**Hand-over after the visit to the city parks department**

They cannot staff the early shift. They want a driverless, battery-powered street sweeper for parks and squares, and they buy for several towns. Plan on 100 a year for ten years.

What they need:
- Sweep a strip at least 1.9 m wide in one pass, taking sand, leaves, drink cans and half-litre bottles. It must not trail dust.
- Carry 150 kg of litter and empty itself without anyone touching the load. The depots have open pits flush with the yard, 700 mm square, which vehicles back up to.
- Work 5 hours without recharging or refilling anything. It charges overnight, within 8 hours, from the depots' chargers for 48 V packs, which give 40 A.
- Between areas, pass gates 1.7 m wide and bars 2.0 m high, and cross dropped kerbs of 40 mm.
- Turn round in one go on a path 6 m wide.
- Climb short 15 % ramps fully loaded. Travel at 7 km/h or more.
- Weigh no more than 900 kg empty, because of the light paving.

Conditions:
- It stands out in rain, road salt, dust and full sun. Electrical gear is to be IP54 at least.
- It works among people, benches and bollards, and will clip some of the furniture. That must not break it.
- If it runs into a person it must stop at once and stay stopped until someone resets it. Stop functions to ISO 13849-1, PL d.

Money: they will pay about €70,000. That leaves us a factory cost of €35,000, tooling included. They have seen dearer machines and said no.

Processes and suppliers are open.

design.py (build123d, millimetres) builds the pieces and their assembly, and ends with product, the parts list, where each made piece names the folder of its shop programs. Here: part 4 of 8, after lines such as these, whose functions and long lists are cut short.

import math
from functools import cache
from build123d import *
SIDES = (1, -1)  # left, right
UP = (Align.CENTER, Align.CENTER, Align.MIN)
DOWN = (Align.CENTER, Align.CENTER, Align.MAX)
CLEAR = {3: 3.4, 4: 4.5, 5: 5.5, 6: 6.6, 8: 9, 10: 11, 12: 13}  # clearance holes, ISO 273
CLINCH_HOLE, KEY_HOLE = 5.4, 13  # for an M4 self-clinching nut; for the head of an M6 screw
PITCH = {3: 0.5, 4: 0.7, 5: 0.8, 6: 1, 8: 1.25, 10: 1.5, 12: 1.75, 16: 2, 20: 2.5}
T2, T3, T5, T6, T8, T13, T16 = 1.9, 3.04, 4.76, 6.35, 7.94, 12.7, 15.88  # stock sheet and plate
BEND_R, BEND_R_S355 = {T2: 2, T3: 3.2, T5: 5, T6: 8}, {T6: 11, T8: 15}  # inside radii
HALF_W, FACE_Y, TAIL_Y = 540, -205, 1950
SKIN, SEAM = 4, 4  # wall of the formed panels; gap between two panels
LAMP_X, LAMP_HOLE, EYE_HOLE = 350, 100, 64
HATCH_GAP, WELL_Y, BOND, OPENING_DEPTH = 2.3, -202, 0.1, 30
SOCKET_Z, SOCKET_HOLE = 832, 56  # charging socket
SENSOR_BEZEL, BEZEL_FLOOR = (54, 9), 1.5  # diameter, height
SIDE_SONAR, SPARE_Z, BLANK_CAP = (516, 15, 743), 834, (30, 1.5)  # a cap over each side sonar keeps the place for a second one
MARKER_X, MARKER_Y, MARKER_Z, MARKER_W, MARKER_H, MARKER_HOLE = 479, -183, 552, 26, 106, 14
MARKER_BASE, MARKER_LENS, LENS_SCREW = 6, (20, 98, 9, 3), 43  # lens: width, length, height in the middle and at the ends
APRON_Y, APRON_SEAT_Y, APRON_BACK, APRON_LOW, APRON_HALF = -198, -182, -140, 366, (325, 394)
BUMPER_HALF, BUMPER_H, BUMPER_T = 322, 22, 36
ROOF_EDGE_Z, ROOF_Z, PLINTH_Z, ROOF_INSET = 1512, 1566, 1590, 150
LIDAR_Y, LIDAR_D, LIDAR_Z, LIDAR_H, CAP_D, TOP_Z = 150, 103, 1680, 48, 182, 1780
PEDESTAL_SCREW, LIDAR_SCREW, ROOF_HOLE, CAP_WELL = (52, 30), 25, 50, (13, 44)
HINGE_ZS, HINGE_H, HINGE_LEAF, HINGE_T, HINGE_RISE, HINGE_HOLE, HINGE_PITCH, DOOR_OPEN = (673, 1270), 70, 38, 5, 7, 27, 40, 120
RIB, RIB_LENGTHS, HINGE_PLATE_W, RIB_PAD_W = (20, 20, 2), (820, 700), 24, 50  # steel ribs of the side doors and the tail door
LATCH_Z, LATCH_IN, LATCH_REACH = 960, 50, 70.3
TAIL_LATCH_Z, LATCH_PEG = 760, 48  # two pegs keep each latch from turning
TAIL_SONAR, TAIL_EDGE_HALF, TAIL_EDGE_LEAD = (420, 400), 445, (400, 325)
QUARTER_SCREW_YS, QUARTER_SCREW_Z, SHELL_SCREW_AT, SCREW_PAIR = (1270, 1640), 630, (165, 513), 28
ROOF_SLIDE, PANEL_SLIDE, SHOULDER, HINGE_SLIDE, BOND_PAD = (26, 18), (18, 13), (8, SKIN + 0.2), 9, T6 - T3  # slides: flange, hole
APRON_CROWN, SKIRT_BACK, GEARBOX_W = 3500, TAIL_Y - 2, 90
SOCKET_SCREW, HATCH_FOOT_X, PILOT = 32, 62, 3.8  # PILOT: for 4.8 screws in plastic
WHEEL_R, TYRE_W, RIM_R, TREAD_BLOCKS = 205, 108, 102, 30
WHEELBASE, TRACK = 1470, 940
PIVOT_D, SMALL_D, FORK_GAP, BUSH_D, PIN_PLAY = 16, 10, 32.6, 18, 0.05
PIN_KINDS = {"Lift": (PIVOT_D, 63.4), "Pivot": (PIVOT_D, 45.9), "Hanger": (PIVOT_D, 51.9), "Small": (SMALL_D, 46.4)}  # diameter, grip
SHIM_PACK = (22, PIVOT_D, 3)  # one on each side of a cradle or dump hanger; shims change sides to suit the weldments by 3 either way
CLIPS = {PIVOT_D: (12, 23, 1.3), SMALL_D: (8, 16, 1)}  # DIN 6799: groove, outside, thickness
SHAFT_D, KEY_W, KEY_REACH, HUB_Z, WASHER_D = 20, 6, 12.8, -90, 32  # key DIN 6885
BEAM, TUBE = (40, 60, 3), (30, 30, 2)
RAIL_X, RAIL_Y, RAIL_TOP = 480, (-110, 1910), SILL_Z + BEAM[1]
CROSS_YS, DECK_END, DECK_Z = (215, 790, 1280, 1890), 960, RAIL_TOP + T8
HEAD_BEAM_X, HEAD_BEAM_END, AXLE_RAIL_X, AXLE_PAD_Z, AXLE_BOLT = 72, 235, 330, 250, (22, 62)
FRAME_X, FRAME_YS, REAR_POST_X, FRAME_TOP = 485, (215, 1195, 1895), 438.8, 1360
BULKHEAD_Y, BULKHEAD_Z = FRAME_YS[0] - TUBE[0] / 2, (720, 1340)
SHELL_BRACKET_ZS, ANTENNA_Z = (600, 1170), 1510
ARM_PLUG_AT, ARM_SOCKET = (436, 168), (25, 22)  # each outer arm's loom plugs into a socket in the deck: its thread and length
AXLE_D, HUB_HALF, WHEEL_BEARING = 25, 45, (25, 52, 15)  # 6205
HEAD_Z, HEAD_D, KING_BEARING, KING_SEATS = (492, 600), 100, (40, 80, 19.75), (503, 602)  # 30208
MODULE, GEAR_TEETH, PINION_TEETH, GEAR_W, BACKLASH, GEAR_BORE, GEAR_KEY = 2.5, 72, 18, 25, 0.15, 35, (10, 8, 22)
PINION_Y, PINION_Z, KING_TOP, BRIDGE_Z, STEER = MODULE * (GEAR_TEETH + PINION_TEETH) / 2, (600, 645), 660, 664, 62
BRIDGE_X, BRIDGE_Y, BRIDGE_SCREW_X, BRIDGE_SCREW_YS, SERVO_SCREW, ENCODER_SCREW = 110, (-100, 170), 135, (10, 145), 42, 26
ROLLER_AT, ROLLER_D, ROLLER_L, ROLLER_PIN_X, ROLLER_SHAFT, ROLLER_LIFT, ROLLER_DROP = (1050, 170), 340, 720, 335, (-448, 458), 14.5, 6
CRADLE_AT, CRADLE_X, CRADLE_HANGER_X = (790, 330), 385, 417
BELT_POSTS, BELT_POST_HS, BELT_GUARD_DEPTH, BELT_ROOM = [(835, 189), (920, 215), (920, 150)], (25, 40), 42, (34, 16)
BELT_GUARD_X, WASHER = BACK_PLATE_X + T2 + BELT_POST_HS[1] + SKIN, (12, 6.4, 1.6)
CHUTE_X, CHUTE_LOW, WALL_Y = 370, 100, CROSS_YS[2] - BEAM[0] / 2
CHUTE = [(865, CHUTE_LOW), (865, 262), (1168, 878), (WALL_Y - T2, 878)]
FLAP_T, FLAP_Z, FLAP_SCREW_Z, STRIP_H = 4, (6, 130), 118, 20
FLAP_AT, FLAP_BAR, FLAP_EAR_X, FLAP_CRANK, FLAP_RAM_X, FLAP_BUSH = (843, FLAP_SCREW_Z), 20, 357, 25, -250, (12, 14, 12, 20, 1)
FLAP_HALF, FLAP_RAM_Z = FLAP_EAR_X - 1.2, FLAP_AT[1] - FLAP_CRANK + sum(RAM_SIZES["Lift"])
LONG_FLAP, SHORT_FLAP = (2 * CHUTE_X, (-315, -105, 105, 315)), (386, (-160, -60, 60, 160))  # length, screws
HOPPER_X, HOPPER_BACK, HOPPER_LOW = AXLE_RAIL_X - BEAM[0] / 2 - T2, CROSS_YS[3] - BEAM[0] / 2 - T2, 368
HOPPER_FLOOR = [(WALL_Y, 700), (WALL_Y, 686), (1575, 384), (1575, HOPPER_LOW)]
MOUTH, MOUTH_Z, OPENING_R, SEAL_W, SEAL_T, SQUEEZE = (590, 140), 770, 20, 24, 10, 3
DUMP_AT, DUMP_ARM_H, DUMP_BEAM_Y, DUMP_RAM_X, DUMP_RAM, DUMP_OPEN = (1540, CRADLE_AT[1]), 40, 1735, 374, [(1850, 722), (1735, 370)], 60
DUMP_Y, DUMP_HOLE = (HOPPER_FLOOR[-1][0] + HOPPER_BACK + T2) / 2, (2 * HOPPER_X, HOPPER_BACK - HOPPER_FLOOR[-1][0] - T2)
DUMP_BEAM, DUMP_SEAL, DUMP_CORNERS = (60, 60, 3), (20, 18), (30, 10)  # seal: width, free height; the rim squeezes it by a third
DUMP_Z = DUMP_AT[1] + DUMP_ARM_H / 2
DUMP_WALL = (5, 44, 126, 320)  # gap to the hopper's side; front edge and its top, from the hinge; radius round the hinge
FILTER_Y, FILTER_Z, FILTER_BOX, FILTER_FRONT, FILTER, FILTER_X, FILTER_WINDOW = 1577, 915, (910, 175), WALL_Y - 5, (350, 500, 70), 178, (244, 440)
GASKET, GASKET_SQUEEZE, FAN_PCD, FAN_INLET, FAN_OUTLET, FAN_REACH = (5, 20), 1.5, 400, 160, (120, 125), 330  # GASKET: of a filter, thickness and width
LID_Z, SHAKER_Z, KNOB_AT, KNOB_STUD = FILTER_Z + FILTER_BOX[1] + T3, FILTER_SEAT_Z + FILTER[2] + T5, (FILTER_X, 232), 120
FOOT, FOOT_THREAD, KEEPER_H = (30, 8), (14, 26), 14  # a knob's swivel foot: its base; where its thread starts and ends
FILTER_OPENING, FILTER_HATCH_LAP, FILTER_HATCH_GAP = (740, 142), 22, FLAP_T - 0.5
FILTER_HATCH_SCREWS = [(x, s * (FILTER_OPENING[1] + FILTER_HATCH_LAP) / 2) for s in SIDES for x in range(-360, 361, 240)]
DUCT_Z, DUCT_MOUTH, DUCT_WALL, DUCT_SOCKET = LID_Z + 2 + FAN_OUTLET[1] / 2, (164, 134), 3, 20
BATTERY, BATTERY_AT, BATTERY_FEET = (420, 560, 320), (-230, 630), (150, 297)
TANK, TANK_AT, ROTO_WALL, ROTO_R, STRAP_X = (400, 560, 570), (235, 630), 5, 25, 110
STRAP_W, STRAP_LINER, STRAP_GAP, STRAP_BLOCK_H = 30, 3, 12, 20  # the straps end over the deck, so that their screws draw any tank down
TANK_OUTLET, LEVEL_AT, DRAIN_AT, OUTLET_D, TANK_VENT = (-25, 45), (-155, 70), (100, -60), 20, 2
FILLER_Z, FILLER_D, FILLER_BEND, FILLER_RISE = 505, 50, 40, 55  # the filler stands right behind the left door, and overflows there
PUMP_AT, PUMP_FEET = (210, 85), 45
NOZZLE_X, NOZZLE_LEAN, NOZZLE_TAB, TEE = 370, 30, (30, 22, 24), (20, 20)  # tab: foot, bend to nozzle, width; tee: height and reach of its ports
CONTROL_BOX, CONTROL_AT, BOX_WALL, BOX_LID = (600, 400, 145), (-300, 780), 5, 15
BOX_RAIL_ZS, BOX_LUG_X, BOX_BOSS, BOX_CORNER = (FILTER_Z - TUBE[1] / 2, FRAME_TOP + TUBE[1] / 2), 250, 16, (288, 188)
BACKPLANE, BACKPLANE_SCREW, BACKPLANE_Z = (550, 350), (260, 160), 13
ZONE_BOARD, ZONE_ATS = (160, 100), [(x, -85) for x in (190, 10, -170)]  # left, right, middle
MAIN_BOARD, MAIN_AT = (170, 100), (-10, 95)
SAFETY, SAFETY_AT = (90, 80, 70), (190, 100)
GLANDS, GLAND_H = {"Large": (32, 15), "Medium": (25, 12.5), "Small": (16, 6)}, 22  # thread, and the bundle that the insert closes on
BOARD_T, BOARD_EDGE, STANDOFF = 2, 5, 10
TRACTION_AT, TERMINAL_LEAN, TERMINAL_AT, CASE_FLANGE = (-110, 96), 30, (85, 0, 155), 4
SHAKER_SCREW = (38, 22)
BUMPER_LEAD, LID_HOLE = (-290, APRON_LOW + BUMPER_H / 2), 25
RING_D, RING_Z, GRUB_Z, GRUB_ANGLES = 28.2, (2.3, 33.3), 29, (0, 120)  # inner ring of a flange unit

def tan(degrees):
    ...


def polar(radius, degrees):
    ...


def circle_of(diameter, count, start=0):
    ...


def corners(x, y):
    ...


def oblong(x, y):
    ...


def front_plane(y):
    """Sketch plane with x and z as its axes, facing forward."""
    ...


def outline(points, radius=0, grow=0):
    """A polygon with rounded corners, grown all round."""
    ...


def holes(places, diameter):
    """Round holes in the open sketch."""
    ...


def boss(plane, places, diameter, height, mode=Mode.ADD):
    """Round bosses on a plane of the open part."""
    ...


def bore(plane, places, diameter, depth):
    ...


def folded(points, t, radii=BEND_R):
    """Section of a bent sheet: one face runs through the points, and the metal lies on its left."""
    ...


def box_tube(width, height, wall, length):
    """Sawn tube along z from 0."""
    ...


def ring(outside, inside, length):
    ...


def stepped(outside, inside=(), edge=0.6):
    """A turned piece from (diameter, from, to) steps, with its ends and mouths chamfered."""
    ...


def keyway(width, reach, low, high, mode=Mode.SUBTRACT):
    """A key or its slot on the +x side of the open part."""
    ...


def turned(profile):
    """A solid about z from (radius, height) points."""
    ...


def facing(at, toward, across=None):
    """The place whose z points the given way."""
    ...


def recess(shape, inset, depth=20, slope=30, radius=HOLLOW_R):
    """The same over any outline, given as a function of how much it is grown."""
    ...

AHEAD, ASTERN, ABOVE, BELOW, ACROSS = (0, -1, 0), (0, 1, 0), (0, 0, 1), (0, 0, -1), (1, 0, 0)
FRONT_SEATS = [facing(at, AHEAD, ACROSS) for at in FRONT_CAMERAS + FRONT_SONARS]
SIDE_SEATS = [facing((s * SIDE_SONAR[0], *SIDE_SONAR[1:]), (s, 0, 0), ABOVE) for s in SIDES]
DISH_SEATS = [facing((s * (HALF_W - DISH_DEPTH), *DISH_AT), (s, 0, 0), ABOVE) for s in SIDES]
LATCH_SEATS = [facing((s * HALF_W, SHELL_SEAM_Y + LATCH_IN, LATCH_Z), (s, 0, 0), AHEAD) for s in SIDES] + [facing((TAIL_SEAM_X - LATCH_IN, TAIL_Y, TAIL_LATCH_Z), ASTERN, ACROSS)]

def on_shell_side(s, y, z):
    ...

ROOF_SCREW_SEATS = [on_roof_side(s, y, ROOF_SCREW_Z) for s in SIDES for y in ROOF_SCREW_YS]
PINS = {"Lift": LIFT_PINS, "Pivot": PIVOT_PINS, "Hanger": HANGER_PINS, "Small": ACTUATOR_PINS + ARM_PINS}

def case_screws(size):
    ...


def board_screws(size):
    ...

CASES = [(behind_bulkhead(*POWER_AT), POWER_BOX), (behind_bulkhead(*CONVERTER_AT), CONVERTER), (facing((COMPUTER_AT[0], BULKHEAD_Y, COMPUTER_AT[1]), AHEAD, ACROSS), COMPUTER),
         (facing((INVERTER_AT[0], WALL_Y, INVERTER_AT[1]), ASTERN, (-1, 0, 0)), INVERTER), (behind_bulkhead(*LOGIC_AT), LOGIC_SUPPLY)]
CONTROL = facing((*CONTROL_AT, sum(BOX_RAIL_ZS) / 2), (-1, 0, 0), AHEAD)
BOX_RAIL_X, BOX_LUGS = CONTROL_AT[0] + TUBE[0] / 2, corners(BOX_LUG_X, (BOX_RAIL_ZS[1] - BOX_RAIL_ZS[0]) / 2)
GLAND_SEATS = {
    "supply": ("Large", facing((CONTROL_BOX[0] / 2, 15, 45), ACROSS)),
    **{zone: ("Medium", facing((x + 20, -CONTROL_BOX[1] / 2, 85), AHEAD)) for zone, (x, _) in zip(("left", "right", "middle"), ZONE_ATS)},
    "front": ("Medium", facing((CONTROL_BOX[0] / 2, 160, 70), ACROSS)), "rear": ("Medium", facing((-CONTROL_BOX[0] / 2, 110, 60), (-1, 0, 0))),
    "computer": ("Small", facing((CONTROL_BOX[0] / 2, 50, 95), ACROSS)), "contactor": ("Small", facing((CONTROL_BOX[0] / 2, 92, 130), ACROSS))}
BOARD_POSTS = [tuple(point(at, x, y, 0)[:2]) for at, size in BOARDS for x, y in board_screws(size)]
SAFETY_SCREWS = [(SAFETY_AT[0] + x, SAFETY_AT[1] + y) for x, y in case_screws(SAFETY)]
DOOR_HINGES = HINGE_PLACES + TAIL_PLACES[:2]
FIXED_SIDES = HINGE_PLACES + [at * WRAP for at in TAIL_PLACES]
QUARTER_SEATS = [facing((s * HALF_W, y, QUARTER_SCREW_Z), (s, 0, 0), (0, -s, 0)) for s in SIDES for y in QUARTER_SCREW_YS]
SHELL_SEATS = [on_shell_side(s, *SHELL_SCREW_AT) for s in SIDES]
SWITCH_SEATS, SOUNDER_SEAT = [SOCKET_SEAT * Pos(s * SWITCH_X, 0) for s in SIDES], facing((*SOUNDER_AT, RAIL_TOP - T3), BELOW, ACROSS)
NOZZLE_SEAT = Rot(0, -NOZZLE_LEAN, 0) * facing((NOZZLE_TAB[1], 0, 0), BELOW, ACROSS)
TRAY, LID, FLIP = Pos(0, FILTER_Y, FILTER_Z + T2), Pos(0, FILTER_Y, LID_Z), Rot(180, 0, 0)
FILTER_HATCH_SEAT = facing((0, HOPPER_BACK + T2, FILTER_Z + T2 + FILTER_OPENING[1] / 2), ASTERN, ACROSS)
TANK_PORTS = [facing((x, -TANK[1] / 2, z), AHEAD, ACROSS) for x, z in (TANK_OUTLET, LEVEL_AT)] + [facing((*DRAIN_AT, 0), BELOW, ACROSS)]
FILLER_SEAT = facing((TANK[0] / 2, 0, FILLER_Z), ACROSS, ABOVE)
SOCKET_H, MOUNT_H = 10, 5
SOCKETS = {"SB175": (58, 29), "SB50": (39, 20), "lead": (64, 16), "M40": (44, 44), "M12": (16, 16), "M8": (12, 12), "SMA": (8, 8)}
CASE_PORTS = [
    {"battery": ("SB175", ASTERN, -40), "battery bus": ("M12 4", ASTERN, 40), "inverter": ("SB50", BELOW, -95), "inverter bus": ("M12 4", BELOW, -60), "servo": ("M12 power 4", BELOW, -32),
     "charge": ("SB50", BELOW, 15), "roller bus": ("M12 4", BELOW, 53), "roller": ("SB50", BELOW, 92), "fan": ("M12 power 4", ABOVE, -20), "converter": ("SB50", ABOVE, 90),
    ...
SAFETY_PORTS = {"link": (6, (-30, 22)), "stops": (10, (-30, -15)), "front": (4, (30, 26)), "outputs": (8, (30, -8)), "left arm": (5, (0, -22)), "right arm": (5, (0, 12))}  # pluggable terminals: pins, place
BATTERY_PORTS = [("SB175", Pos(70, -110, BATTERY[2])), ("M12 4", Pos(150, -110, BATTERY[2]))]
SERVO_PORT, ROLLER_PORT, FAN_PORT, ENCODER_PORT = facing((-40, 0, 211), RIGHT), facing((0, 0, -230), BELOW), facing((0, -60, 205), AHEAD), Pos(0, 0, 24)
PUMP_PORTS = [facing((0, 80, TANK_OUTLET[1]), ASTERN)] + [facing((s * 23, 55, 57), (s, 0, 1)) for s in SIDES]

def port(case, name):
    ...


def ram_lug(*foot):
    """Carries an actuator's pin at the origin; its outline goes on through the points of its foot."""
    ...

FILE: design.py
def make_flap_bar():
    with BuildPart() as bar:
        Box(FLAP_BAR, FLAP_BAR, 2 * FLAP_HALF)
        bore(Plane.YZ.offset(-FLAP_BAR), [(0, x) for x in LONG_FLAP[1]], 4, 2 * FLAP_BAR)
        for s in SIDES:
            bore(Plane.XY.offset(s * FLAP_HALF), [(0, 0)], 10, -s * 20)
            bore(Plane.XY.offset(s * FLAP_HALF), [(0, 0)], 8.5, -s * 27)
    return bar.part


def make_flap_ear():
    reach = CHUTE[0][0] - FLAP_AT[0]
    with BuildPart() as ear:
        with BuildSketch():
            Circle(FLAP_BUSH[1])
            Rectangle(reach, 2 * FLAP_BUSH[1], align=(Align.MIN, Align.CENTER))
            holes([(0, 0)], FLAP_BUSH[1])
        extrude(amount=T13)
    return ear.part


def make_flap_crank():
    half, pin = FLAP_BAR / 2, -FLAP_CRANK
    with BuildPart() as crank:
        with BuildSketch():
            add(outline([(-half, half - 3), (pin - 9, pin + 9), (pin + 9, pin - 9), (half - 3, -half), (-half, -half)]))
            with Locations((pin, pin)):
                Circle(13)
            holes([(pin, pin)], SMALL_D + 0.3)
        extrude(amount=T8)
    return crank.part


def make_hopper_floor():
    with BuildPart() as floor:
        with BuildSketch(Plane.YZ):
            add(folded(HOPPER_FLOOR, T2))
        extrude(amount=HOPPER_X, both=True)
    return floor.part


def make_hopper_side():
    _, (_, top), (y, z), _ = HOPPER_FLOOR
    with BuildPart() as side:
        with BuildSketch():
            add(outline([(WALL_Y, top - 7), (WALL_Y, FILTER_Z), (HOPPER_BACK, FILTER_Z), (HOPPER_BACK, HOPPER_LOW), (y - 5, HOPPER_LOW), (y - 5, z - 2)], 2))
        extrude(amount=T2)
    return side.part


def make_hopper_back():
    """It goes on upward as the filter box's rear wall."""
    wing, sill = FILTER_BOX[0] / 2, FILTER_Z - FILTER_HATCH_LAP
    side = [(HOPPER_X + T2, HOPPER_LOW), (HOPPER_X + T2, sill), (wing - 55, sill), (wing - 35, FILTER_Z), (wing, FILTER_Z), (wing, LID_Z)]
    with BuildPart() as back:
        with BuildSketch(front_plane(HOPPER_BACK + T2)):
            add(outline(side + [(-x, z) for x, z in side[::-1]], 2))
        extrude(amount=T2)
        with BuildSketch(Plane(FILTER_HATCH_SEAT)):  # with the knobs slackened, the filters slide out through here
            RectangleRounded(*FILTER_OPENING, 10)
        extrude(amount=-T2, mode=Mode.SUBTRACT)
        bore(Plane(FILTER_HATCH_SEAT), FILTER_HATCH_SCREWS, CLINCH_HOLE, -T2)
    return back.part


def cover_plate(opening, lap, thickness, screws=(), hollow=False, radii=(8, 4)):
    """A cover that laps over an opening or, if hollow, its seal."""
    with BuildPart() as plate:
        with BuildSketch():
            RectangleRounded(opening[0] + 2 * lap, opening[1] + 2 * lap, radii[0])
            if hollow:
                RectangleRounded(*opening, radii[1], mode=Mode.SUBTRACT)
            if screws:
                holes(screws, CLEAR[4])
        extrude(amount=thickness)
    return plate.part


def make_hopper_rim():
    return cover_plate(DUMP_HOLE, DUMP_SEAL[0], T3, hollow=True, radii=DUMP_CORNERS)


def make_dump_door():
    return cover_plate(DUMP_HOLE, DUMP_SEAL[0], T3, radii=DUMP_CORNERS)


def make_dump_wall():
    """It stands inside the hopper, and closes the side of the open door to within 13 of the hopper's rim, but for a corner by the hinge. The origin lies on the hinge."""
    _, front, top, radius = DUMP_WALL
    low = DUMP_Z + T3 - DUMP_AT[1]
    with BuildPart() as wall:
        with BuildSketch():
            add(outline([(front, low), (front, top), *[polar(radius, angle) for angle in range(64, 0, -16)], (radius - 1, low)]))
        extrude(amount=T3)
    return wall.part


def make_dump_seal():
    """A hollow profile, drawn solid"""
    return cover_plate(DUMP_HOLE, *DUMP_SEAL, hollow=True, radii=DUMP_CORNERS)


DUMP_ARM_X = AXLE_RAIL_X - FORK_GAP / 2 - SHIM_PACK[2]


def make_dump_beam():
    return box_tube(*DUMP_BEAM, AXLE_RAIL_X + DUMP_RAM_X + 26)


def make_dump_arm():
    with BuildPart() as arm:
        with BuildSketch():
            Circle(DUMP_ARM_H / 2)
            Rectangle(DUMP_BEAM_Y - DUMP_BEAM[0] / 2 - DUMP_AT[0], DUMP_ARM_H, align=(Align.MIN, Align.CENTER))
            holes([(0, 0)], PIVOT_D)
        extrude(amount=T13)
    return arm.part


def make_dump_anchor():
    (y, z), _ = DUMP_RAM
    front = CROSS_YS[3] - y - BEAM[0] / 2
    return ram_lug((front + 25, 0), (front + BEAM[0], z - RAIL_TOP), (front, z - RAIL_TOP), (front, 14), (-15, 8))


def make_filter_tray():
    width, height = FILTER_BOX
    with BuildPart() as tray:
        with BuildSketch(front_plane(HOPPER_BACK)):
            add(folded([(-width / 2, height), (-width / 2, 0), (width / 2, 0), (width / 2, height)], T2))
        extrude(amount=HOPPER_BACK - FILTER_FRONT)
        fillet(tray.edges().filter_by(Axis.X).group_by(Axis.Z)[-1].group_by(Axis.Y)[0], BEND_R[T3])
        with BuildSketch():
            with Locations(*[(s * FILTER_X, FILTER_Y) for s in SIDES]):
                RectangleRounded(*FILTER_WINDOW, 15)
        extrude(amount=T2, mode=Mode.SUBTRACT)
    return tray.part


KNOBS = [(x, FILTER_Y + y) for x, y in corners(*KNOB_AT)]


def make_filter_lid():
    with BuildPart() as lid:
        with BuildSketch(Plane.YZ):
            add(folded([(FILTER_FRONT, FILTER_Z), (FILTER_FRONT, LID_Z - T3), (HOPPER_BACK, LID_Z - T3)], T3))
        extrude(amount=FILTER_BOX[0] / 2, both=True)
        bore(Plane(LID), [(0, 0)], FAN_INLET, -T3)
        bore(Plane(LID), circle_of(FAN_PCD, 6), CLINCH_HOLE, -T3)
        bore(Plane.XY.offset(LID_Z), KNOBS, CLEAR[8], -T3)
        bore(front_plane(FILTER_FRONT), [(0, SHAKER_Z + 30)], LID_HOLE, T3)  # the shaker's cable
    return lid.part


def make_filter_hatch():
    return cover_plate(FILTER_OPENING, FILTER_HATCH_LAP, T3, FILTER_HATCH_SCREWS)


def make_hatch_gasket():
    return cover_plate(FILTER_OPENING, FILTER_HATCH_LAP, FLAP_T, FILTER_HATCH_SCREWS, True)


def fence(length, height):
    with BuildPart() as strip:
        with BuildSketch():
            RectangleRounded(length, height, 2, align=(Align.CENTER, Align.MIN))
        extrude(amount=T5 / 2, both=True)
    return strip.part


def make_filter_guide():
    return fence(FILTER[1], FILTER[2])


def make_filter_stop():
    return fence(4 * FILTER_X, 25)

def make_filter_clamp():
    """A frame that lies on the rims of both filters and carries the shaker; it rides on rubber above and below."""
    width, length, _ = FILTER
    with BuildPart() as clamp:
        with BuildSketch():
            RectangleRounded(4 * FILTER_X + 10, length, 8)
            with Locations(*[(s * (FILTER_X + 12), 0) for s in SIDES]):
                RectangleRounded(width - 70, length - 72, 15, mode=Mode.SUBTRACT)
            holes(corners(*SHAKER_SCREW), 4)
        extrude(amount=T5)
    return clamp.part


def make_foot_keeper():
    """A fork over a swivel foot: a knob that is turned back lifts the frame off the filters."""
    reach = FOOT[0] / 2
    with BuildPart() as keeper:
        with BuildSketch(Plane.XZ):
            add(folded([(-reach - 25, 0), (-reach - 5, 0), (-reach - 5, KEEPER_H), (reach, KEEPER_H)], T2))
        extrude(amount=reach, both=True)
        with BuildSketch(Plane.XY.offset(KEEPER_H)):
            SlotCenterPoint((reach, 0), (0, 0), 16)
        extrude(amount=T2, mode=Mode.SUBTRACT)
    return keeper.part


def make_swivel_foot():
    """Its ball joint is drawn as one with base and socket"""
    (diameter, height), (start, top) = FOOT, FOOT_THREAD
    with BuildPart() as foot:
        with BuildSketch(Plane.XY.offset(height)):
            RegularPolygon(6, 6, major_radius=False)
        extrude(amount=top - height)
        add(stepped([(diameter, 0, height)]))
        bore(Plane.XY.offset(start), [(0, 0)], 8, top - start)
    return foot.part


def make_star_knob():
    """The origin lies at the tip of its stud."""
    with BuildPart() as knob:
        add(stepped([(8, 0, KNOB_STUD), (18, KNOB_STUD, KNOB_STUD + 13)]))
        with BuildSketch(Plane.XY.offset(KNOB_STUD + 12)):
            Circle(20)
            holes(circle_of(44, 7), 12)
        extrude(amount=13)
    return knob.part


def make_exhaust_duct():
    """From the fan's outlet, at z = 0, to the seal against the tail door."""
    length = TAIL_Y - SKIN - SEAL_T + SQUEEZE - FILTER_Y - FAN_REACH
    with BuildPart() as duct:
        with Locations((0, 0, length - DUCT_WALL)):
            add(cover_plate(DUCT_MOUTH, SEAL_W, DUCT_WALL))
        for grow, mode in ((2 * DUCT_WALL, Mode.ADD), (2 * BOND, Mode.SUBTRACT)):
            for z, (width, height) in ((-DUCT_SOCKET, FAN_OUTLET), (0, FAN_OUTLET), (length - DUCT_WALL, DUCT_MOUTH), (length, DUCT_MOUTH)):
                with BuildSketch(Plane.XY.offset(z)):
                    Rectangle(width + grow, height + grow)
            loft(ruled=True, mode=mode)
        with Locations((0, 0, length)):  # finger guard
            with GridLocations(0, 12, 1, DUCT_MOUTH[1] // 12 - 1):
                Box(DUCT_MOUTH[0] + DUCT_WALL, DUCT_WALL, DUCT_WALL, align=DOWN)
    return duct.part


def make_duct_seal():
    return cover_plate(DUCT_MOUTH, SEAL_W, SEAL_T, hollow=True)


def make_filter():
    width, length, height = FILTER
    with BuildPart() as panel:
        Box(width, length, height, align=UP)
        with BuildSketch(Plane.YZ):  # pleats
            with GridLocations(20, height, 23, 2, align=(Align.CENTER, Align.MIN)):
                add(outline([(-8, 0), (0, -30), (8, 0), (0, 30)]))
        extrude(amount=width / 2 - 20, both=True, mode=Mode.SUBTRACT)
    return panel.part


def make_shaker():
    with BuildPart() as shaker:
        with BuildSketch():
            RectangleRounded(2 * SHAKER_SCREW[0] + 16, 2 * SHAKER_SCREW[1] + 16, 5)
            holes(corners(*SHAKER_SCREW), CLEAR[4])
        extrude(amount=CASE_FLANGE)
        with Locations(facing((0, 0, 30), ASTERN)):
            add(stepped([(52, -65, -35), (56, -35, 35), (52, 35, 65)], edge=4))
    return shaker.part


def make_fan_housing():
    with BuildPart() as fan:
        with BuildSketch():
            Circle(FAN_PCD / 2 + 12)
            holes(circle_of(FAN_PCD, 6), CLEAR[4])
        extrude(amount=CASE_FLANGE)
        for inset, mode in ((0, Mode.ADD), (3, Mode.SUBTRACT)):  # scroll and outlet
            with BuildSketch(Plane.XY.offset(2 + inset)):
                with Locations((10, 0)):
                    Circle(165 - inset)
                half = FAN_OUTLET[0] / 2 - inset
                add(outline([(50 + inset, 0), (170 - inset, 0), (half, 170), (half, FAN_REACH + inset), (-half, FAN_REACH + inset), (-half, 100)]))
            extrude(amount=FAN_OUTLET[1] - 2 * inset, mode=mode)
        with Locations((0, FAN_REACH - 5, 3)), GridLocations(10, 0, 11, 1):  # finger guard
            Box(2, 8, 123, align=UP)
        add(stepped([(150, 126, 138), (120, 138, 250)], edge=1))
        bore(Plane.XY, [(0, 0)], FAN_INLET, 6)
        bore(Plane.XY.offset(120), [(0, 0)], 14.1, 50.2)
        socket("M12", FAN_PORT)
    return fan.part


def make_fan_impeller():
    with BuildPart() as impeller:
        add(stepped([(270, 108, 112), (14, 112, 170)]))
        with PolarLocations(105, 10):
            with Locations((0, 0, 108)):
                Box(62, 3, 95, rotation=(0, 0, 40), align=DOWN)
    return impeller.part


# ======== Water


def tank_form(inset):
    """A rounded box on z = 0, with stiffening grooves in its two x faces."""
    width, length, height = TANK
    with BuildPart() as box:
        with Locations((0, 0, height / 2)):
            Box(width - 2 * inset, length - 2 * inset, height - 2 * inset)
        fillet(box.edges(), ROTO_R - inset)
        groove = lambda grow: outline(oblong(length / 2 - 70, 16), 12, grow)
        with Locations(*[facing((s * (width / 2 - 8), 0, height * k / 4), (s, 0, 0), ASTERN) for s in SIDES for k in (1, 2, 3)]):
            add(recess(groove, inset), mode=Mode.SUBTRACT)
        fillet(box.edges(Select.NEW), 16 - inset)
    return box.part


def make_water_tank():
    with BuildPart() as tank:
        add(tank_form(0))
        add(tank_form(ROTO_WALL), mode=Mode.SUBTRACT)
        for seat, diameter in [(FILLER_SEAT, FILLER_D), (Pos(TANK[0] / 2 - 50, 0, TANK[2]), TANK_VENT)] + [(at, OUTLET_D) for at in TANK_PORTS]:
            bore(Plane(seat), [(0, 0)], diameter, -ROTO_WALL - 1)
    return tank.part


def make_tank_stop():
    with BuildPart() as stop:
        with BuildSketch():
            add(outline([(-45, 0), (45, 0), (35, 2 * ROTO_R), (-35, 2 * ROTO_R)], 2))
        extrude(amount=T5)
    return stop.part


def make_tank_pad():
    with BuildPart() as cushion:
        with BuildSketch():
            with Locations((0, 1.5 * ROTO_R)):
                RectangleRounded(60, ROTO_R, 3)
        extrude(amount=-SEAL_T)
    return cushion.part


def over_tank(lift, thickness, width, low):
    """A band over the tank's top and down both of its ends, at a distance from its skin."""
    half, top, corner = TANK[1] / 2 + lift, TANK[2] + lift, (ROTO_R + lift) * (1 - tan(22.5))
    side = [(half, low), (half, top - corner), (half - corner, top)]
    with BuildPart() as band:
        with BuildSketch(Plane.YZ):
            add(folded([(-y, z) for y, z in side] + side[::-1], thickness, {thickness: BEND_R[T2]}))
        extrude(amount=width / 2, both=True)
    return band.part


def make_tank_strap():
    return over_tank(STRAP_LINER, T2, STRAP_W, STRAP_GAP)


def make_strap_liner():
    return over_tank(0, STRAP_LINER, STRAP_W + 10, ROTO_R)


def make_strap_block():
    with BuildPart() as block:
        Box(STRAP_W, STRAP_W, STRAP_BLOCK_H, align=UP)
        bore(Plane.XY, [(0, 0)], CLEAR[10], STRAP_BLOCK_H)
    return block.part


FILLER_MOUTH = facing((FILLER_RISE, 0, FILLER_BEND + 5), ACROSS)


def push_in(hole, inner, outer=(), bore_d=0):
    """A rubber fitting that snaps into the tank's wall; inner: how far it reaches in; outer: its steps beyond the flange."""
    barb = -ROTO_WALL - 0.5
    steps = [(hole - 1, -inner, barb - 4), (hole + 3, barb - 4, barb), (hole + 1.6, barb, 0), (hole + 12, 0, 5), *outer]
    return stepped(steps, [(bore_d, -inner, steps[-1][2])] if bore_d else ())


def make_filler_elbow():
    bore_d, (run, rise) = FILLER_D - 8, polar(FILLER_BEND, 135)
    with BuildPart() as elbow:
        with BuildLine(Plane.XZ):
            ThreePointArc((0, 5), (FILLER_BEND + run, 5 + rise), (FILLER_BEND, FILLER_BEND + 5))
            Line((FILLER_BEND, FILLER_BEND + 5), (FILLER_RISE, FILLER_BEND + 5))
        with BuildSketch(Plane.XY.offset(5)):
            Circle(FILLER_D / 2)
            holes([(0, 0)], bore_d)
        sweep()
        add(push_in(FILLER_D, 12, bore_d=bore_d))
    return elbow.part


def make_tank_cap():
    with BuildPart() as cap:
        with BuildSketch():
            RegularPolygon(FILLER_D / 2 + 6, 12)
        extrude(amount=12)
        add(stepped([(FILLER_D - 7, -14, 0)], edge=2))
    return cap.part


def make_tank_strainer():
    return push_in(OUTLET_D, 40, [(14, 5, 20)], 6)


def make_pump():
    with BuildPart() as pump:
        with BuildSketch():
            RectangleRounded(2 * PUMP_FEET + 18, 50, 6)
            holes([(s * PUMP_FEET, 0) for s in SIDES], CLEAR[6])
        extrude(amount=5)
        with Locations(facing((0, 0, 34), ASTERN)):
            add(stepped([(60, -85, 30), (66, 30, 80)], edge=3))
        with Locations(*PUMP_PORTS):
            add(stepped([(12, -8, SOCKET_H)], [(4, -8, SOCKET_H)]))
    return pump.part


def make_nozzle():
    with BuildPart() as nozzle:
        with BuildSketch():
            RegularPolygon(8, 6, major_radius=False)
        extrude(amount=6)
        add(stepped([(10, -16, 0), (9, 0, 14)], [(2, -16, 14)], 0.4))
    return nozzle.part


def make_nozzle_tee():
    height, reach = TEE
    with BuildPart() as tee:
        with BuildSketch():
            RegularPolygon(8, 6, major_radius=False)
        extrude(amount=height - 2)
        boss(front_plane(reach), [(0, height)], 12, 2 * reach)
        bore(front_plane(reach), [(0, height)], 4, 2 * reach)
        bore(Plane.XY, [(0, 0)], 10, height - 4)
        bore(Plane.XY, [(0, 0)], 3, height)
    return tee.part


def make_nozzle_tab():
    foot, reach, width = NOZZLE_TAB
    with BuildPart() as tab:
        with BuildSketch(Plane.XZ):
            add(folded([(-foot, 0), (0, 0), polar(reach + width / 2, NOZZLE_LEAN)], T3))
        extrude(amount=width / 2, both=True)
        bore(Plane(NOZZLE_SEAT), [(0, 0)], CLEAR[10], -T3)
    return tab.part


# ======== Bought units and standard parts

SCREW_HEADS = {"ISO4762": {3: 5.5, 4: 7, 5: 8.5, 6: 10, 8: 13, 10: 16}, "ISO7380": {3: 5.7, 4: 7.6, 5: 9.5, 6: 10.5}}
NUTS = {6: (10, 7), 8: (13, 9.2), 10: (16, 5), 12: (18, 6), 20: (30, 24), 22: (27, 5), 25: (30, 5)}  # across flats, height


def make_screw(standard, d, length):
    with BuildPart() as screw:
        if standard == "ISO4017":
            with BuildSketch():
                RegularPolygon({8: 6.5, 10: 8, 12: 9}[d], 6, major_radius=False)
            extrude(amount={8: 5.3, 10: 6.4, 12: 7.5}[d])
        elif standard == "TAPPING":
            add(turned([(0, 0), (d, 0), (d, 0.4 * d), (0.6 * d, 0.75 * d), (0, 0.75 * d)]))
        else:
            radius, cap = SCREW_HEADS[standard][d] / 2, standard == "ISO4762"
            top = d if cap else 0.55 * d
            add(turned([(0, 0), (radius, 0), *([(radius, 0.9 * d), (0.9 * radius, top)] if cap else [(radius, 0.1 * d), (0.8 * radius, 0.36 * d), (0.45 * radius, top)]), (0, top)]))
            with BuildSketch(Plane.XY.offset(top)):
                RegularPolygon((0.4 if cap else 0.31) * d, 6, major_radius=False)
            extrude(amount=-0.55 * top, mode=Mode.SUBTRACT)
        Cylinder(d / 2, length, align=DOWN)
    return screw.part


def make_nut(d, thin=0):
    flats, height = NUTS[d]
    with BuildPart() as nut:
        with BuildSketch():
            RegularPolygon(flats / 2, 6, major_radius=False)
            holes([(0, 0)], d)
        extrude(amount=thin or height)
    return nut.part


def make_wing_nut():
    """DIN 315 M8."""
    with BuildPart() as nut:
        add(turned([(4, 0), (8, 0), (6.4, 10.4), (4, 10.4)]))
        with BuildSketch(Plane.XZ):
            for s in SIDES:
                add(outline([(s * x, z) for x, z in ((6, 3.7), (7.4, 3.7), (20, 14), (20, 18.4), (13.6, 20.8), (6, 10))]))
        extrude(amount=1.6, both=True)
    return nut.part


def make_clinch_nut():
    return turned([(2, -0.9), (CLINCH_HOLE / 2, -0.9), (CLINCH_HOLE / 2, 0), (3.95, 0), (3.95, 2), (2, 2)])


def make_shoulder_screw():
    """ISO 7379; the origin lies on the shoulder's face."""
    with BuildPart() as screw:
        add(stepped([(10, -16, 0), (FLAP_BUSH[0] - 0.04, 0, 16), (18, 16, 25)]))
        with BuildSketch(Plane.XY.offset(25)):
            RegularPolygon(3, 6, major_radius=False)
        extrude(amount=-5, mode=Mode.SUBTRACT)
    return screw.part


def make_clip(d):
    groove, outside, thickness = CLIPS[d]
    with BuildPart() as clip:
        add(ring(outside, groove, thickness))
        keyway(0.84 * groove, outside, 0, thickness)
    return clip.part


def make_bush(d, outside, length, flange, lip):
    return stepped([(outside, lip - length, 0), (flange, 0, lip)], [(d, lip - length, lip)], 0.3)


def ball_row(play):
    """Diameters of a wheel bearing's inner ring, with its balls between the two seals."""
    width = WHEEL_BEARING[2]
    return [(33.6 + 2 * play, 0, 4 - play), (46 + 2 * play, 4 - play, width - 4 + play), (33.6 + 2 * play, width - 4 + play, width)]


def make_wheel_bearing_outer():
    return stepped([(WHEEL_BEARING[1], 0, WHEEL_BEARING[2])], ball_row(0.1))


def make_wheel_bearing_inner():
    return stepped(ball_row(0), [(AXLE_D, 0, WHEEL_BEARING[2])])


def make_standoff(thread=3, flats=5.5, height=STANDOFF):
    with BuildPart() as standoff:
        with BuildSketch():
            RegularPolygon(flats / 2, 6, major_radius=False)
        extrude(amount=height)
        boss(Plane.XY, [(0, 0)], thread, -thread - 3)
        bore(Plane.XY.offset(height), [(0, 0)], thread, -thread - 4)
    return standoff.part


def make_gear_key():
    with BuildPart() as key:
        with BuildSketch():
            Rectangle(GEAR_KEY[2], GEAR_KEY[0])
        extrude(amount=GEAR_KEY[1])
    return key.part


def make_grommet(hole, sheet):
    return stepped([(hole + 8, -2.5, 0), (hole, 0, sheet), (hole + 8, sheet, sheet + 2.5)], [(hole - 6, -2.5, sheet + 2.5)], 1)


def make_blank_cap():
    return stepped([(BLANK_CAP[0], 0, BLANK_CAP[1])])


def make_hinge_leaf(fixed):
    s, third = 1 if fixed else -1, HINGE_H / 3
    with BuildPart() as leaf:
        with BuildSketch(front_plane(0)):
            with Locations((s * (HINGE_LEAF / 2 + 4), 0)):
                RectangleRounded(HINGE_LEAF - 8, HINGE_H, 1)
            holes([(s * HINGE_HOLE, z * HINGE_PITCH / 2) for z in SIDES], CLEAR[6])
        extrude(amount=HINGE_T)
        with BuildSketch(*[Plane.XY.offset(z) for z in ((-third, third) if fixed else (0,))]):
            with Locations((0, -HINGE_RISE)):
                Circle(6)
                add(outline([(0, 0), (s * 10, 2), (s * 10, 6), (0, 5)]))
                if fixed:  # the stop
                    turn = lambda x, y: tuple(Vector(x, y).rotate(Axis.Z, DOOR_OPEN))[:2]
                    add(outline([turn(0, HINGE_RISE - HINGE_T), turn(-12, HINGE_RISE - HINGE_T), turn(-12, -2), (12, 3)]))
        extrude(amount=third / 2 - 0.1, both=True)
        boss(Plane.XY.offset(-third), [(0, -HINGE_RISE)], 6 if fixed else 6.1, 2 * third, Mode.ADD if fixed else Mode.SUBTRACT)
    return leaf.part


def make_latch_body():
    with BuildPart() as body:
        with BuildSketch():
            RectangleRounded(34, 128, 8)
        extrude(amount=4)
        boss(Plane.XY, [(0, 0)], 22, 0.3 - LATCH_REACH)
        boss(Plane.XY, [(0, s * LATCH_PEG) for s in SIDES], CLEAR[6] - 0.3, -SKIN)
        bore(Plane.XY.offset(4), [(0, 0)], 10.1, -2 * LATCH_REACH)
    return body.part


def make_latch_handle():
    with BuildPart() as handle:
        with BuildSketch(Plane.XY.offset(4.1)):
            SlotOverall(116, 18, rotation=90)
        extrude(amount=7)
        boss(Plane.XY.offset(5), [(0, 0)], 10, -5 - LATCH_REACH)
        with Locations((0, 0, -LATCH_REACH)):
            Box(7, 7, T6 - 0.3, align=DOWN)
        bore(Plane.XY.offset(-LATCH_REACH - T6), [(0, 0)], 5, 16)
    return handle.part


def barrel_sensor(rim, depth):
    """A sensor with an M22 barrel and a seat for its window."""
    return turned([(0, 6 - depth), (3.5, 6 - depth), (3.5, -depth), (11, -depth), (11, 0), (rim / 2, 0), (rim / 2, 3), (rim / 2 - 4, 6), (9, 6), (9, 3), (0, 3)])


def dome(diameter, straight, rise, stem=0, stem_length=0):
    with BuildPart() as lens:
        with BuildSketch(Plane.XZ):
            with Locations((0, straight)):
                Ellipse(diameter / 2, rise)
            split(bisect_by=Plane.XZ.offset(-straight), keep=Keep.BOTTOM)
            Rectangle(diameter, straight, align=(Align.CENTER, Align.MIN))
            if stem:
                Rectangle(stem, stem_length, align=(Align.CENTER, Align.MAX))
            split(bisect_by=Plane.YZ)
        revolve(axis=Axis.Z)
    return lens.part


def make_headlight():
    body = LAMP_HOLE / 2 - 0.3
    return turned([(0, -56), (3.5, -56), (3.5, -62), (30, -62), (body, -40), (body, 0), (60, 0), (60, 3), (55, 7), (49, 7), (49, 1), (0, 1)])


def make_eye_camera():
    body = EYE_HOLE / 2 - 0.3
    return turned([(0, -44), (3.5, -44), (3.5, -50), (body, -50), (body, 0), (44, 0), (44, 3), (39, 6), (30, 2), (22, 2), (22, 7), (17, 7), (17, 3), (0, 3)])


def make_marker(width, height, depth=10, edge=4):
    with BuildPart() as lamp:
        with BuildSketch():
            RectangleRounded(width, height, 5)
        extrude(amount=depth)
        fillet(lamp.faces().sort_by(Axis.Z)[-1].edges(), edge)
        boss(Plane.XY, [(0, 0)], MARKER_HOLE - 0.6, -12)
        bore(Plane.XY.offset(-12), [(0, 0)], 7, 6)
    return lamp.part


LENS_SCREWS = [(0, s * LENS_SCREW) for s in SIDES]


def make_marker_lamp():
    with BuildPart() as lamp:
        add(make_marker(MARKER_W, MARKER_H, MARKER_BASE, 1))
        bore(Plane.XY, LENS_SCREWS, 3, MARKER_BASE)
    return lamp.part


def make_marker_lens():
    width, length, height, ear = MARKER_LENS
    with BuildPart() as lens:
        with BuildSketch():
            RectangleRounded(width, length, 5)
            holes(LENS_SCREWS, CLEAR[3])
        extrude(amount=ear)
        for z, less in ((ear, 0), (height, 6)):
            with BuildSketch(Plane.XY.offset(z)):
                RectangleRounded(width - less, 2 * (LENS_SCREW - 4 - less), 4)
        loft()
    return lens.part


def make_key_switch():
    with BuildPart() as switch:
        add(stepped([(22, -40, 0), (29.5, 0, 11), (20, 11, 16)]))
        with Locations((0, 0, 16)):
            Box(2, 9, 12, align=DOWN, mode=Mode.SUBTRACT)
    return switch.part


def make_sounder():
    with BuildPart() as sounder:
        add(stepped([(22, -20, 0), (44, 0, 22)]))
        bore(Plane.XY.offset(22), [(0, 0)], 12, -8)
        bore(Plane.XY.offset(-20), [(0, 0)], 7, 6)
    return sounder.part


def make_arm_socket():
    """Its contacts are drawn as one bore"""
    thread, length = ARM_SOCKET
    return stepped([(thread, -length, 0), (thread + 7, 0, 3), (23, 3, SOCKET_H)], [(10, -length, SOCKET_H)])


def make_bumper_strip():
    with BuildPart() as strip:
        with BuildSketch(Plane.YZ):
            with Locations((APRON_Y - BUMPER_T / 2, APRON_LOW + BUMPER_H / 2)):
                section = Rectangle(BUMPER_T, BUMPER_H)
            fillet(section.vertices().group_by(Axis.X)[0], 8)
        revolve(axis=Axis((0, APRON_Y + APRON_CROWN, 0), ABOVE), revolution_arc=math.degrees(BUMPER_HALF / APRON_CROWN))
        mirror(about=Plane.YZ)
    return strip.part


def make_tail_edge():
    with BuildPart() as strip:
        with BuildSketch(Plane.YZ):
            with Locations((SKIRT_BACK + BUMPER_T / 2, TAIL_EDGE_LEAD[1])):
                section = Rectangle(BUMPER_T, BUMPER_H)
            fillet(section.vertices().group_by(Axis.X)[-1], 8)
        extrude(amount=TAIL_EDGE_HALF, both=True)
    return strip.part


def make_charging_socket():
    with BuildPart() as socket:
        with BuildSketch(Plane.XY.offset(-SKIN)):
            RectangleRounded(2 * SOCKET_SCREW + 16, 2 * SOCKET_SCREW + 16, 8)
            holes(corners(SOCKET_SCREW, SOCKET_SCREW), 5)
        extrude(amount=-9)
        add(stepped([(SOCKET_HOLE - 0.6, -50, 14)], edge=1))
        bore(Plane.XY.offset(14), circle_of(26, 3, 90), 10, -24)
    return socket.part


def socket(plug, place):
    """A socket on the open part."""
    width, height = SOCKETS[plug.split()[0]]
    for inset, start, mode in ((0, -8, Mode.ADD), (1.5, 2, Mode.SUBTRACT), (height / 2 - 1.5, 0, Mode.ADD)):  # shell, hollow, contact carrier
        with BuildSketch(Plane(place).offset(start)) as shell:
            if width == height:
                Circle(width / 2 - inset)
            else:
                Rectangle(width - 2 * inset, height - 2 * inset)
        extrude(shell.sketch, amount=SOCKET_H - start, mode=mode)


def make_case(number):
    """A finned aluminium case on a flange."""
    place, size = CASES[number]
    width, height, depth = size
    with BuildPart() as case:
        with BuildSketch():
            RectangleRounded(width + 40, height, 5)
            holes(case_screws(size), CLEAR[4])
        extrude(amount=CASE_FLANGE)
        with BuildSketch():
            RectangleRounded(width, height, 6)
        extrude(amount=depth)
        with Locations((0, 0, depth)):
            with GridLocations(16, 0, width // 16 - 1, 1):
                Box(9, height, 16, mode=Mode.SUBTRACT)
        for name, (plug, *_) in CASE_PORTS[number].items():
            socket(plug, place.inverse() * port(number, name))
    return case.part


def make_battery():
    width, length, height = BATTERY
    with BuildPart() as battery:
        with BuildSketch():
            with Locations(*corners(*BATTERY_FEET)):
                RectangleRounded(50, 40, 5)
            holes(corners(*BATTERY_FEET), CLEAR[8])
        extrude(amount=8)
        with BuildSketch():
            RectangleRounded(width, length, 10)
        extrude(amount=height)
        with BuildSketch(Plane.XY.offset(height - 30)):  # the lid's rim
            RectangleRounded(width + 6, length + 6, 13)
        extrude(amount=24)
        for plug, place in BATTERY_PORTS:
            socket(plug, place)
    return battery.part


def box_half(depth):
    """A tray with a pillar for a lid screw in each corner."""
    with BuildPart() as half:
        for inset, mode in ((0, Mode.ADD), (BOX_WALL, Mode.SUBTRACT)):
            with BuildSketch(Plane.XY.offset(inset)):
                RectangleRounded(CONTROL_BOX[0] - 2 * inset, CONTROL_BOX[1] - 2 * inset, 12 - inset)
            extrude(amount=depth - inset, mode=mode)
        boss(Plane.XY, corners(*BOX_CORNER), BOX_BOSS, depth)
    return half.part


def make_control_box():
    depth = CONTROL_BOX[2]
    with BuildPart() as box:
        add(box_half(depth))
        with BuildSketch():
            with Locations(*[(x, y - math.copysign(20, y)) for x, y in BOX_LUGS]):
                RectangleRounded(30, 64, 6)
            holes(BOX_LUGS, CLEAR[6])
        extrude(amount=CASE_FLANGE)
        boss(Plane.XY, corners(*BACKPLANE_SCREW), BOX_BOSS, BACKPLANE_Z)
        bore(Plane.XY.offset(BACKPLANE_Z), corners(*BACKPLANE_SCREW), 6, -10)
        bore(Plane.XY.offset(depth), corners(*BOX_CORNER), 6, -14)
        for size, seat in GLAND_SEATS.values():
            bore(Plane(seat), [(0, 0)], GLANDS[size][0], -BOX_WALL)
    return box.part


def make_box_lid():
    """Its gasket is foamed into the rim"""
    with BuildPart() as lid:
        add(box_half(BOX_LID))
        bore(Plane.XY, corners(*BOX_CORNER), CLEAR[6], BOX_LID)
    return lid.part


def make_gland(size):
    thread, bundle = GLANDS[size]
    with BuildPart() as gland:
        add(stepped([(thread, -BOX_WALL - 3, GLAND_H)], edge=1))
        for z, height in ((0, 4), (8, 10)):  # body and cap nut
            with BuildSketch(Plane.XY.offset(z)):
                RegularPolygon(thread / 2 + 2, 6, major_radius=False)
            extrude(amount=height)
        bore(Plane.XY.offset(GLAND_H), [(0, 0)], bundle, -2 * GLAND_H)
    return gland.part


def make_backplane():
    with BuildPart() as plate:
        with BuildSketch():
            RectangleRounded(*BACKPLANE, 8)
            holes(corners(*BACKPLANE_SCREW), CLEAR[6])
            holes(BOARD_POSTS, 3)
            holes(SAFETY_SCREWS, 4)
        extrude(amount=T3)
    return plate.part


def make_safety_controller():
    width, height, depth = SAFETY
    with BuildPart() as unit:
        with BuildSketch():
            RectangleRounded(width + 40, height, 5)
            holes(case_screws(SAFETY), CLEAR[4])
        extrude(amount=CASE_FLANGE)
        with BuildSketch():
            RectangleRounded(width, height, 6)
        extrude(amount=depth)
        for pins, at in SAFETY_PORTS.values():
            with Locations((*at, depth)):
                Box(12, 3.81 * pins + 2, SOCKET_H, align=UP)
    return unit.part


def bare_board(size):
    with BuildPart() as board:
        with BuildSketch():
            Rectangle(*size)
            holes(board_screws(size), 3.2)
        extrude(amount=BOARD_T)
    return board.part


def make_zone_board():
    return bare_board(ZONE_BOARD)


def make_vehicle_controller():
    return bare_board(MAIN_BOARD)


def make_lidar():
    with BuildPart() as lidar:
        add(stepped([(LIDAR_D, 0, LIDAR_H)]))
        bore(Plane.XY, corners(LIDAR_SCREW, LIDAR_SCREW), 5, 10)
        bore(Plane.XY.offset(LIDAR_H), [(0, 0)], 6, -10)
    return lidar.part


def make_tie_mount():
    with BuildPart() as mount:
        Box(20, 20, 1.5, align=UP)
        Box(9, 10, MOUNT_H, align=UP)
        with Locations((0, 0, 1.5)):
            Box(5, 10, 2, align=UP, mode=Mode.SUBTRACT)
    return mount.part


def make_panel_screw(flange):
    """Its shoulder is drawn up on the steel, and leaves the panel free to slide under the flange."""
    shoulder, length = SHOULDER
    with BuildPart() as screw:
        add(stepped([(shoulder, -length, 0), (flange, 0, WASHER[2])], edge=0.2))
        with Locations((0, 0, WASHER[2])):
            add(make_screw("ISO7380", 6, 12))
    return screw.part


# ======== Taper roller bearing 30208

TAPER_BORE = 40  # bore
TAPER_OD = 80  # outside diameter
TAPER_T = 19.75  # width in all, back to back
TAPER_B = 18  # width of the inner ring
TAPER_CW = 16  # width of the outer ring
TAPER_RI = 1.5  # inner ring: corner radius at the back, smallest
TAPER_RO = 1.5  # outer ring: corner radius at the back, smallest
TAPER_ROLLER = 9.4  # roller diameter, middle
TAPER_N = 17  # rollers
TAPER_ANGLE = 13.856  # outer raceway from the axis
TAPER_LEAN = 11.992  # roller axis from the shaft's axis
TAPER_APEX = -131.026  # height where the cones meet
TAPER_S = 144.387  # from there to the roller's middle


def make_taper_outer_ring():
    slope = math.tan(math.radians(TAPER_ANGLE))
    with BuildPart() as ring:
        Cylinder(TAPER_OD / 2, TAPER_CW, align=(Align.CENTER, Align.CENTER, Align.MIN))
        fillet(ring.edges().filter_by(GeomType.CIRCLE).sort_by(Axis.Z)[0], TAPER_RO)
        Cone(0.04 - TAPER_APEX * slope, 0.04 + (TAPER_CW - TAPER_APEX) * slope, TAPER_CW, align=(Align.CENTER, Align.CENTER, Align.MIN), mode=Mode.SUBTRACT)
    return ring.part


def make_taper_inner_ring():
    half = math.radians(TAPER_ANGLE - TAPER_LEAN)  # the roller's own taper
    slope = math.tan(math.radians(TAPER_LEAN) - half)
    long = 0.68 * TAPER_B
    low, high = TAPER_T - 0.87 * TAPER_B, TAPER_T - 0.19 * TAPER_B  # the raceway lies between two ribs
    r_low, r_high = (low - TAPER_APEX) * slope + 0.05, (high - TAPER_APEX) * slope + 0.05
    cage = (TAPER_BORE + TAPER_OD) / 4 + 0.2 * TAPER_ROLLER
    flare = 0.41 * TAPER_B * math.tan(math.radians(TAPER_LEAN))
    with BuildPart() as ring:
        with Locations((0, 0, (low + high) / 2)):
            Cone(cage - flare, cage + flare, 0.82 * TAPER_B)
            Cone(cage - flare - 0.12 * TAPER_ROLLER, cage + flare - 0.12 * TAPER_ROLLER, 0.82 * TAPER_B, mode=Mode.SUBTRACT)
        with Locations(*[Rot(0, 0, 360 * k / TAPER_N) * Pos(0, 0, TAPER_APEX) * Rot(0, TAPER_LEAN, 0) * Pos(0, 0, TAPER_S) for k in range(TAPER_N)]):
            Cone((TAPER_S - long / 2) * math.tan(half), (TAPER_S + long / 2) * math.tan(half), long)
        with BuildSketch(Plane.XZ):
            Polygon((TAPER_BORE / 2, TAPER_T - TAPER_B), (r_low + 0.12 * TAPER_ROLLER, TAPER_T - TAPER_B), (r_low + 0.12 * TAPER_ROLLER, low), (r_low, low), (r_high, high),
                    (r_high + 0.35 * TAPER_ROLLER, high), (r_high + 0.35 * TAPER_ROLLER, TAPER_T), (TAPER_BORE / 2, TAPER_T), align=None)
        revolve(axis=Axis.Z)
        fillet(ring.edges().filter_by(GeomType.CIRCLE).group_by(Axis.Z)[-1].sort_by(SortBy.RADIUS)[0], TAPER_RI)
    return ring.part


# ======== Assembly


def lengthwise(x, y, z):
    return Pos(x, y, z) * Rot(-90, 0, 0)


def crosswise(x, y=0, z=0):
    return facing((x, y, z), ACROSS, ASTERN)


def both_sides(gap, t):
    """Two plates of thickness t with a gap between them, about z = 0."""
    return Pos(0, 0, gap / 2), Pos(0, 0, -gap / 2 - t)


def under(x, y, z):
    return Pos(x, y, z) * Rot(180, 0, 0)


def lifted(z):
    return Pos(0, 0, z)


def some(piece, *numbers):
    return [f"{piece}-{n}" for n in numbers]


def batch(piece, count, index=0):
    """The copies of a piece that belong to one unit of several."""
    return some(piece, *range(index * count + 1, (index + 1) * count + 1))


def each(number, *pieces):
    return [f"{piece}-{number}" for piece in pieces]


def put(copies, source, travel=60, **more):
    return {"put": [copies] if isinstance(copies, str) else copies, "from": list(source), "travel": travel, **more}


def led(copies, *path, **more):
    """A step whose way in is several straight moves, counted from the place outward."""
    return {"put": [copies] if isinstance(copies, str) else copies, "path": [list(move) for move in path], **more}


def group(name, steps):
    return {"group": name, "steps": steps}


def joined(kind, firsts, seconds):
    """Pairs off two lists of copies; the shorter one is spread over the longer."""
    firsts, seconds = ([c] if isinstance(c, str) else c for c in (firsts, seconds))
    count = max(len(firsts), len(seconds))
    return [[firsts[k * len(firsts) // count], seconds[k * len(seconds) // count], kind] for k in range(count)]


def joint(name, on, at, axis, limits=None, kind="hinge", **more):
    return {"name": name, "type": kind, "on": on, "moves": name, "at": list(at), "axis": list(axis), **({"range": limits} if limits else {}), **more}


def made(material, finish, *names):
    return {name: {"folder": name.lower().replace(" ", "_"), "material": material, "finish": finish} for name in names}


def bought(name, material, finish, grams, threads=None):
    return {"bought": name, "material": material, "finish": finish, "grams": grams, **({"threads": threads} if threads else {})}


def tapped(d, places, start, end, male=False, pitch=None):
    return [{"male": male, "d": d, "pitch": pitch or PITCH[d], "from": [x, y, start], "to": [x, y, end]} for x, y in places]


if __name__ == "__main__":
    one = cache(lambda make, *sizes: make(*sizes))  # each piece is built once
    cap, button, bolt = (lambda d, length, s=s: one(make_screw, s, d, length) for s in ("ISO4762", "ISO7380", "ISO4017"))
    plastic_screw, pivot_bush = one(make_screw, "TAPPING", 4.8, 19), one(make_bush, PIVOT_D, BUSH_D, 12, 24, 1)
    HERE = Location()
    BEAM_Z, TOP_TUBE_Z, BEAM_END, TUBE_END = RAIL_TOP - BEAM[1] / 2, FRAME_TOP + TUBE[1] / 2, RAIL_X - BEAM[0] / 2, FRAME_X - TUBE[0] / 2
    KING_PLACES = [under(0, 0, KING_SEATS[0] + KING_BEARING[2]), lifted(KING_SEATS[1] - KING_BEARING[2])]
    PINION = Pos(0, PINION_Y, 0) * Rot(0, 0, 180 / PINION_TEETH - 90)
    STAY_SCREWS = [at * Pos(0, -up) for at in QUARTER_SEATS + SHELL_SEATS for up in (0, SCREW_PAIR)]
    PANEL_SCREWS = [at * lifted(SHOULDER[1] - SKIN) for at in STAY_SCREWS + [at * facing((HINGE_HOLE, 0, s * HINGE_PITCH / 2), AHEAD) for at in FIXED_SIDES[6:] for s in SIDES]]
    ROOF_SCREWS = [at * lifted(SHOULDER[1] - SKIN) for at in ROOF_SCREW_SEATS]
    RIB_PADS = [at * facing(((HINGE_PLATE_W + RIB_PAD_W) / 2 - HINGE_HOLE - RIB_LENGTHS[k // 4], SKIN, 0), ASTERN, ACROSS) for k, at in enumerate(DOOR_HINGES)]
    SHELL_PADS = [on_shell_side(s, BULKHEAD_Y - 14 - RIB_PAD_W / 2, z) * under(0, 0, -SKIN) for s in SIDES for z in SHELL_BRACKET_ZS]

    CAP_SEAT, BELT_GUARD_SEATS = Pos(0, LIDAR_Y, LIDAR_Z + LIDAR_H + 8), [crosswise(BELT_GUARD_X + 0.1, *at) for at in BELT_POSTS]
    FLANGES = [facing((s * (CRADLE_X + plates * T13), *ROLLER_AT), (s, 0, 0), ASTERN) for plates, s in enumerate(SIDES, 1)]
    clips = lambda kind: [at * under(0, 0, -PIN_KINDS[kind][1]) * one(make_clip, PIN_KINDS[kind][0]) for at in PINS[kind]]
    glands = lambda kind: [CONTROL * seat * one(make_gland, size) for size, seat in GLAND_SEATS.values() if size == kind]
    GRUBS = [at * facing((*polar(SHAFT_D / 2 + 5, angle), GRUB_Z), polar(1, angle)) for at in FLANGES for angle in GRUB_ANGLES]
    AXLE, PLINTH = Pos(0, WHEELBASE, WHEEL_R), Pos(0, LIDAR_Y, PLINTH_Z)
    TRACTION = AXLE * facing((10, *TRACTION_AT), ACROSS, ABOVE) * Rot(0, 0, TERMINAL_LEAN)
    DIMPLES, STOP_NUTS = FRONT_SEATS + SIDE_SEATS, DISH_SEATS + LATCH_SEATS + SWITCH_SEATS
    SENSOR_SEATS = [at * lifted(BEZEL_FLOOR) for at in DIMPLES]
    ENCODER_SCREWS = [Pos(s * ENCODER_SCREW, 0, BRIDGE_Z + T5 + CASE_FLANGE) for s in SIDES]
    KEEPERS = [Pos(x, y, SHAKER_Z) * Rot(0, 0, 180 * (x < 0)) for x, y in KNOBS]
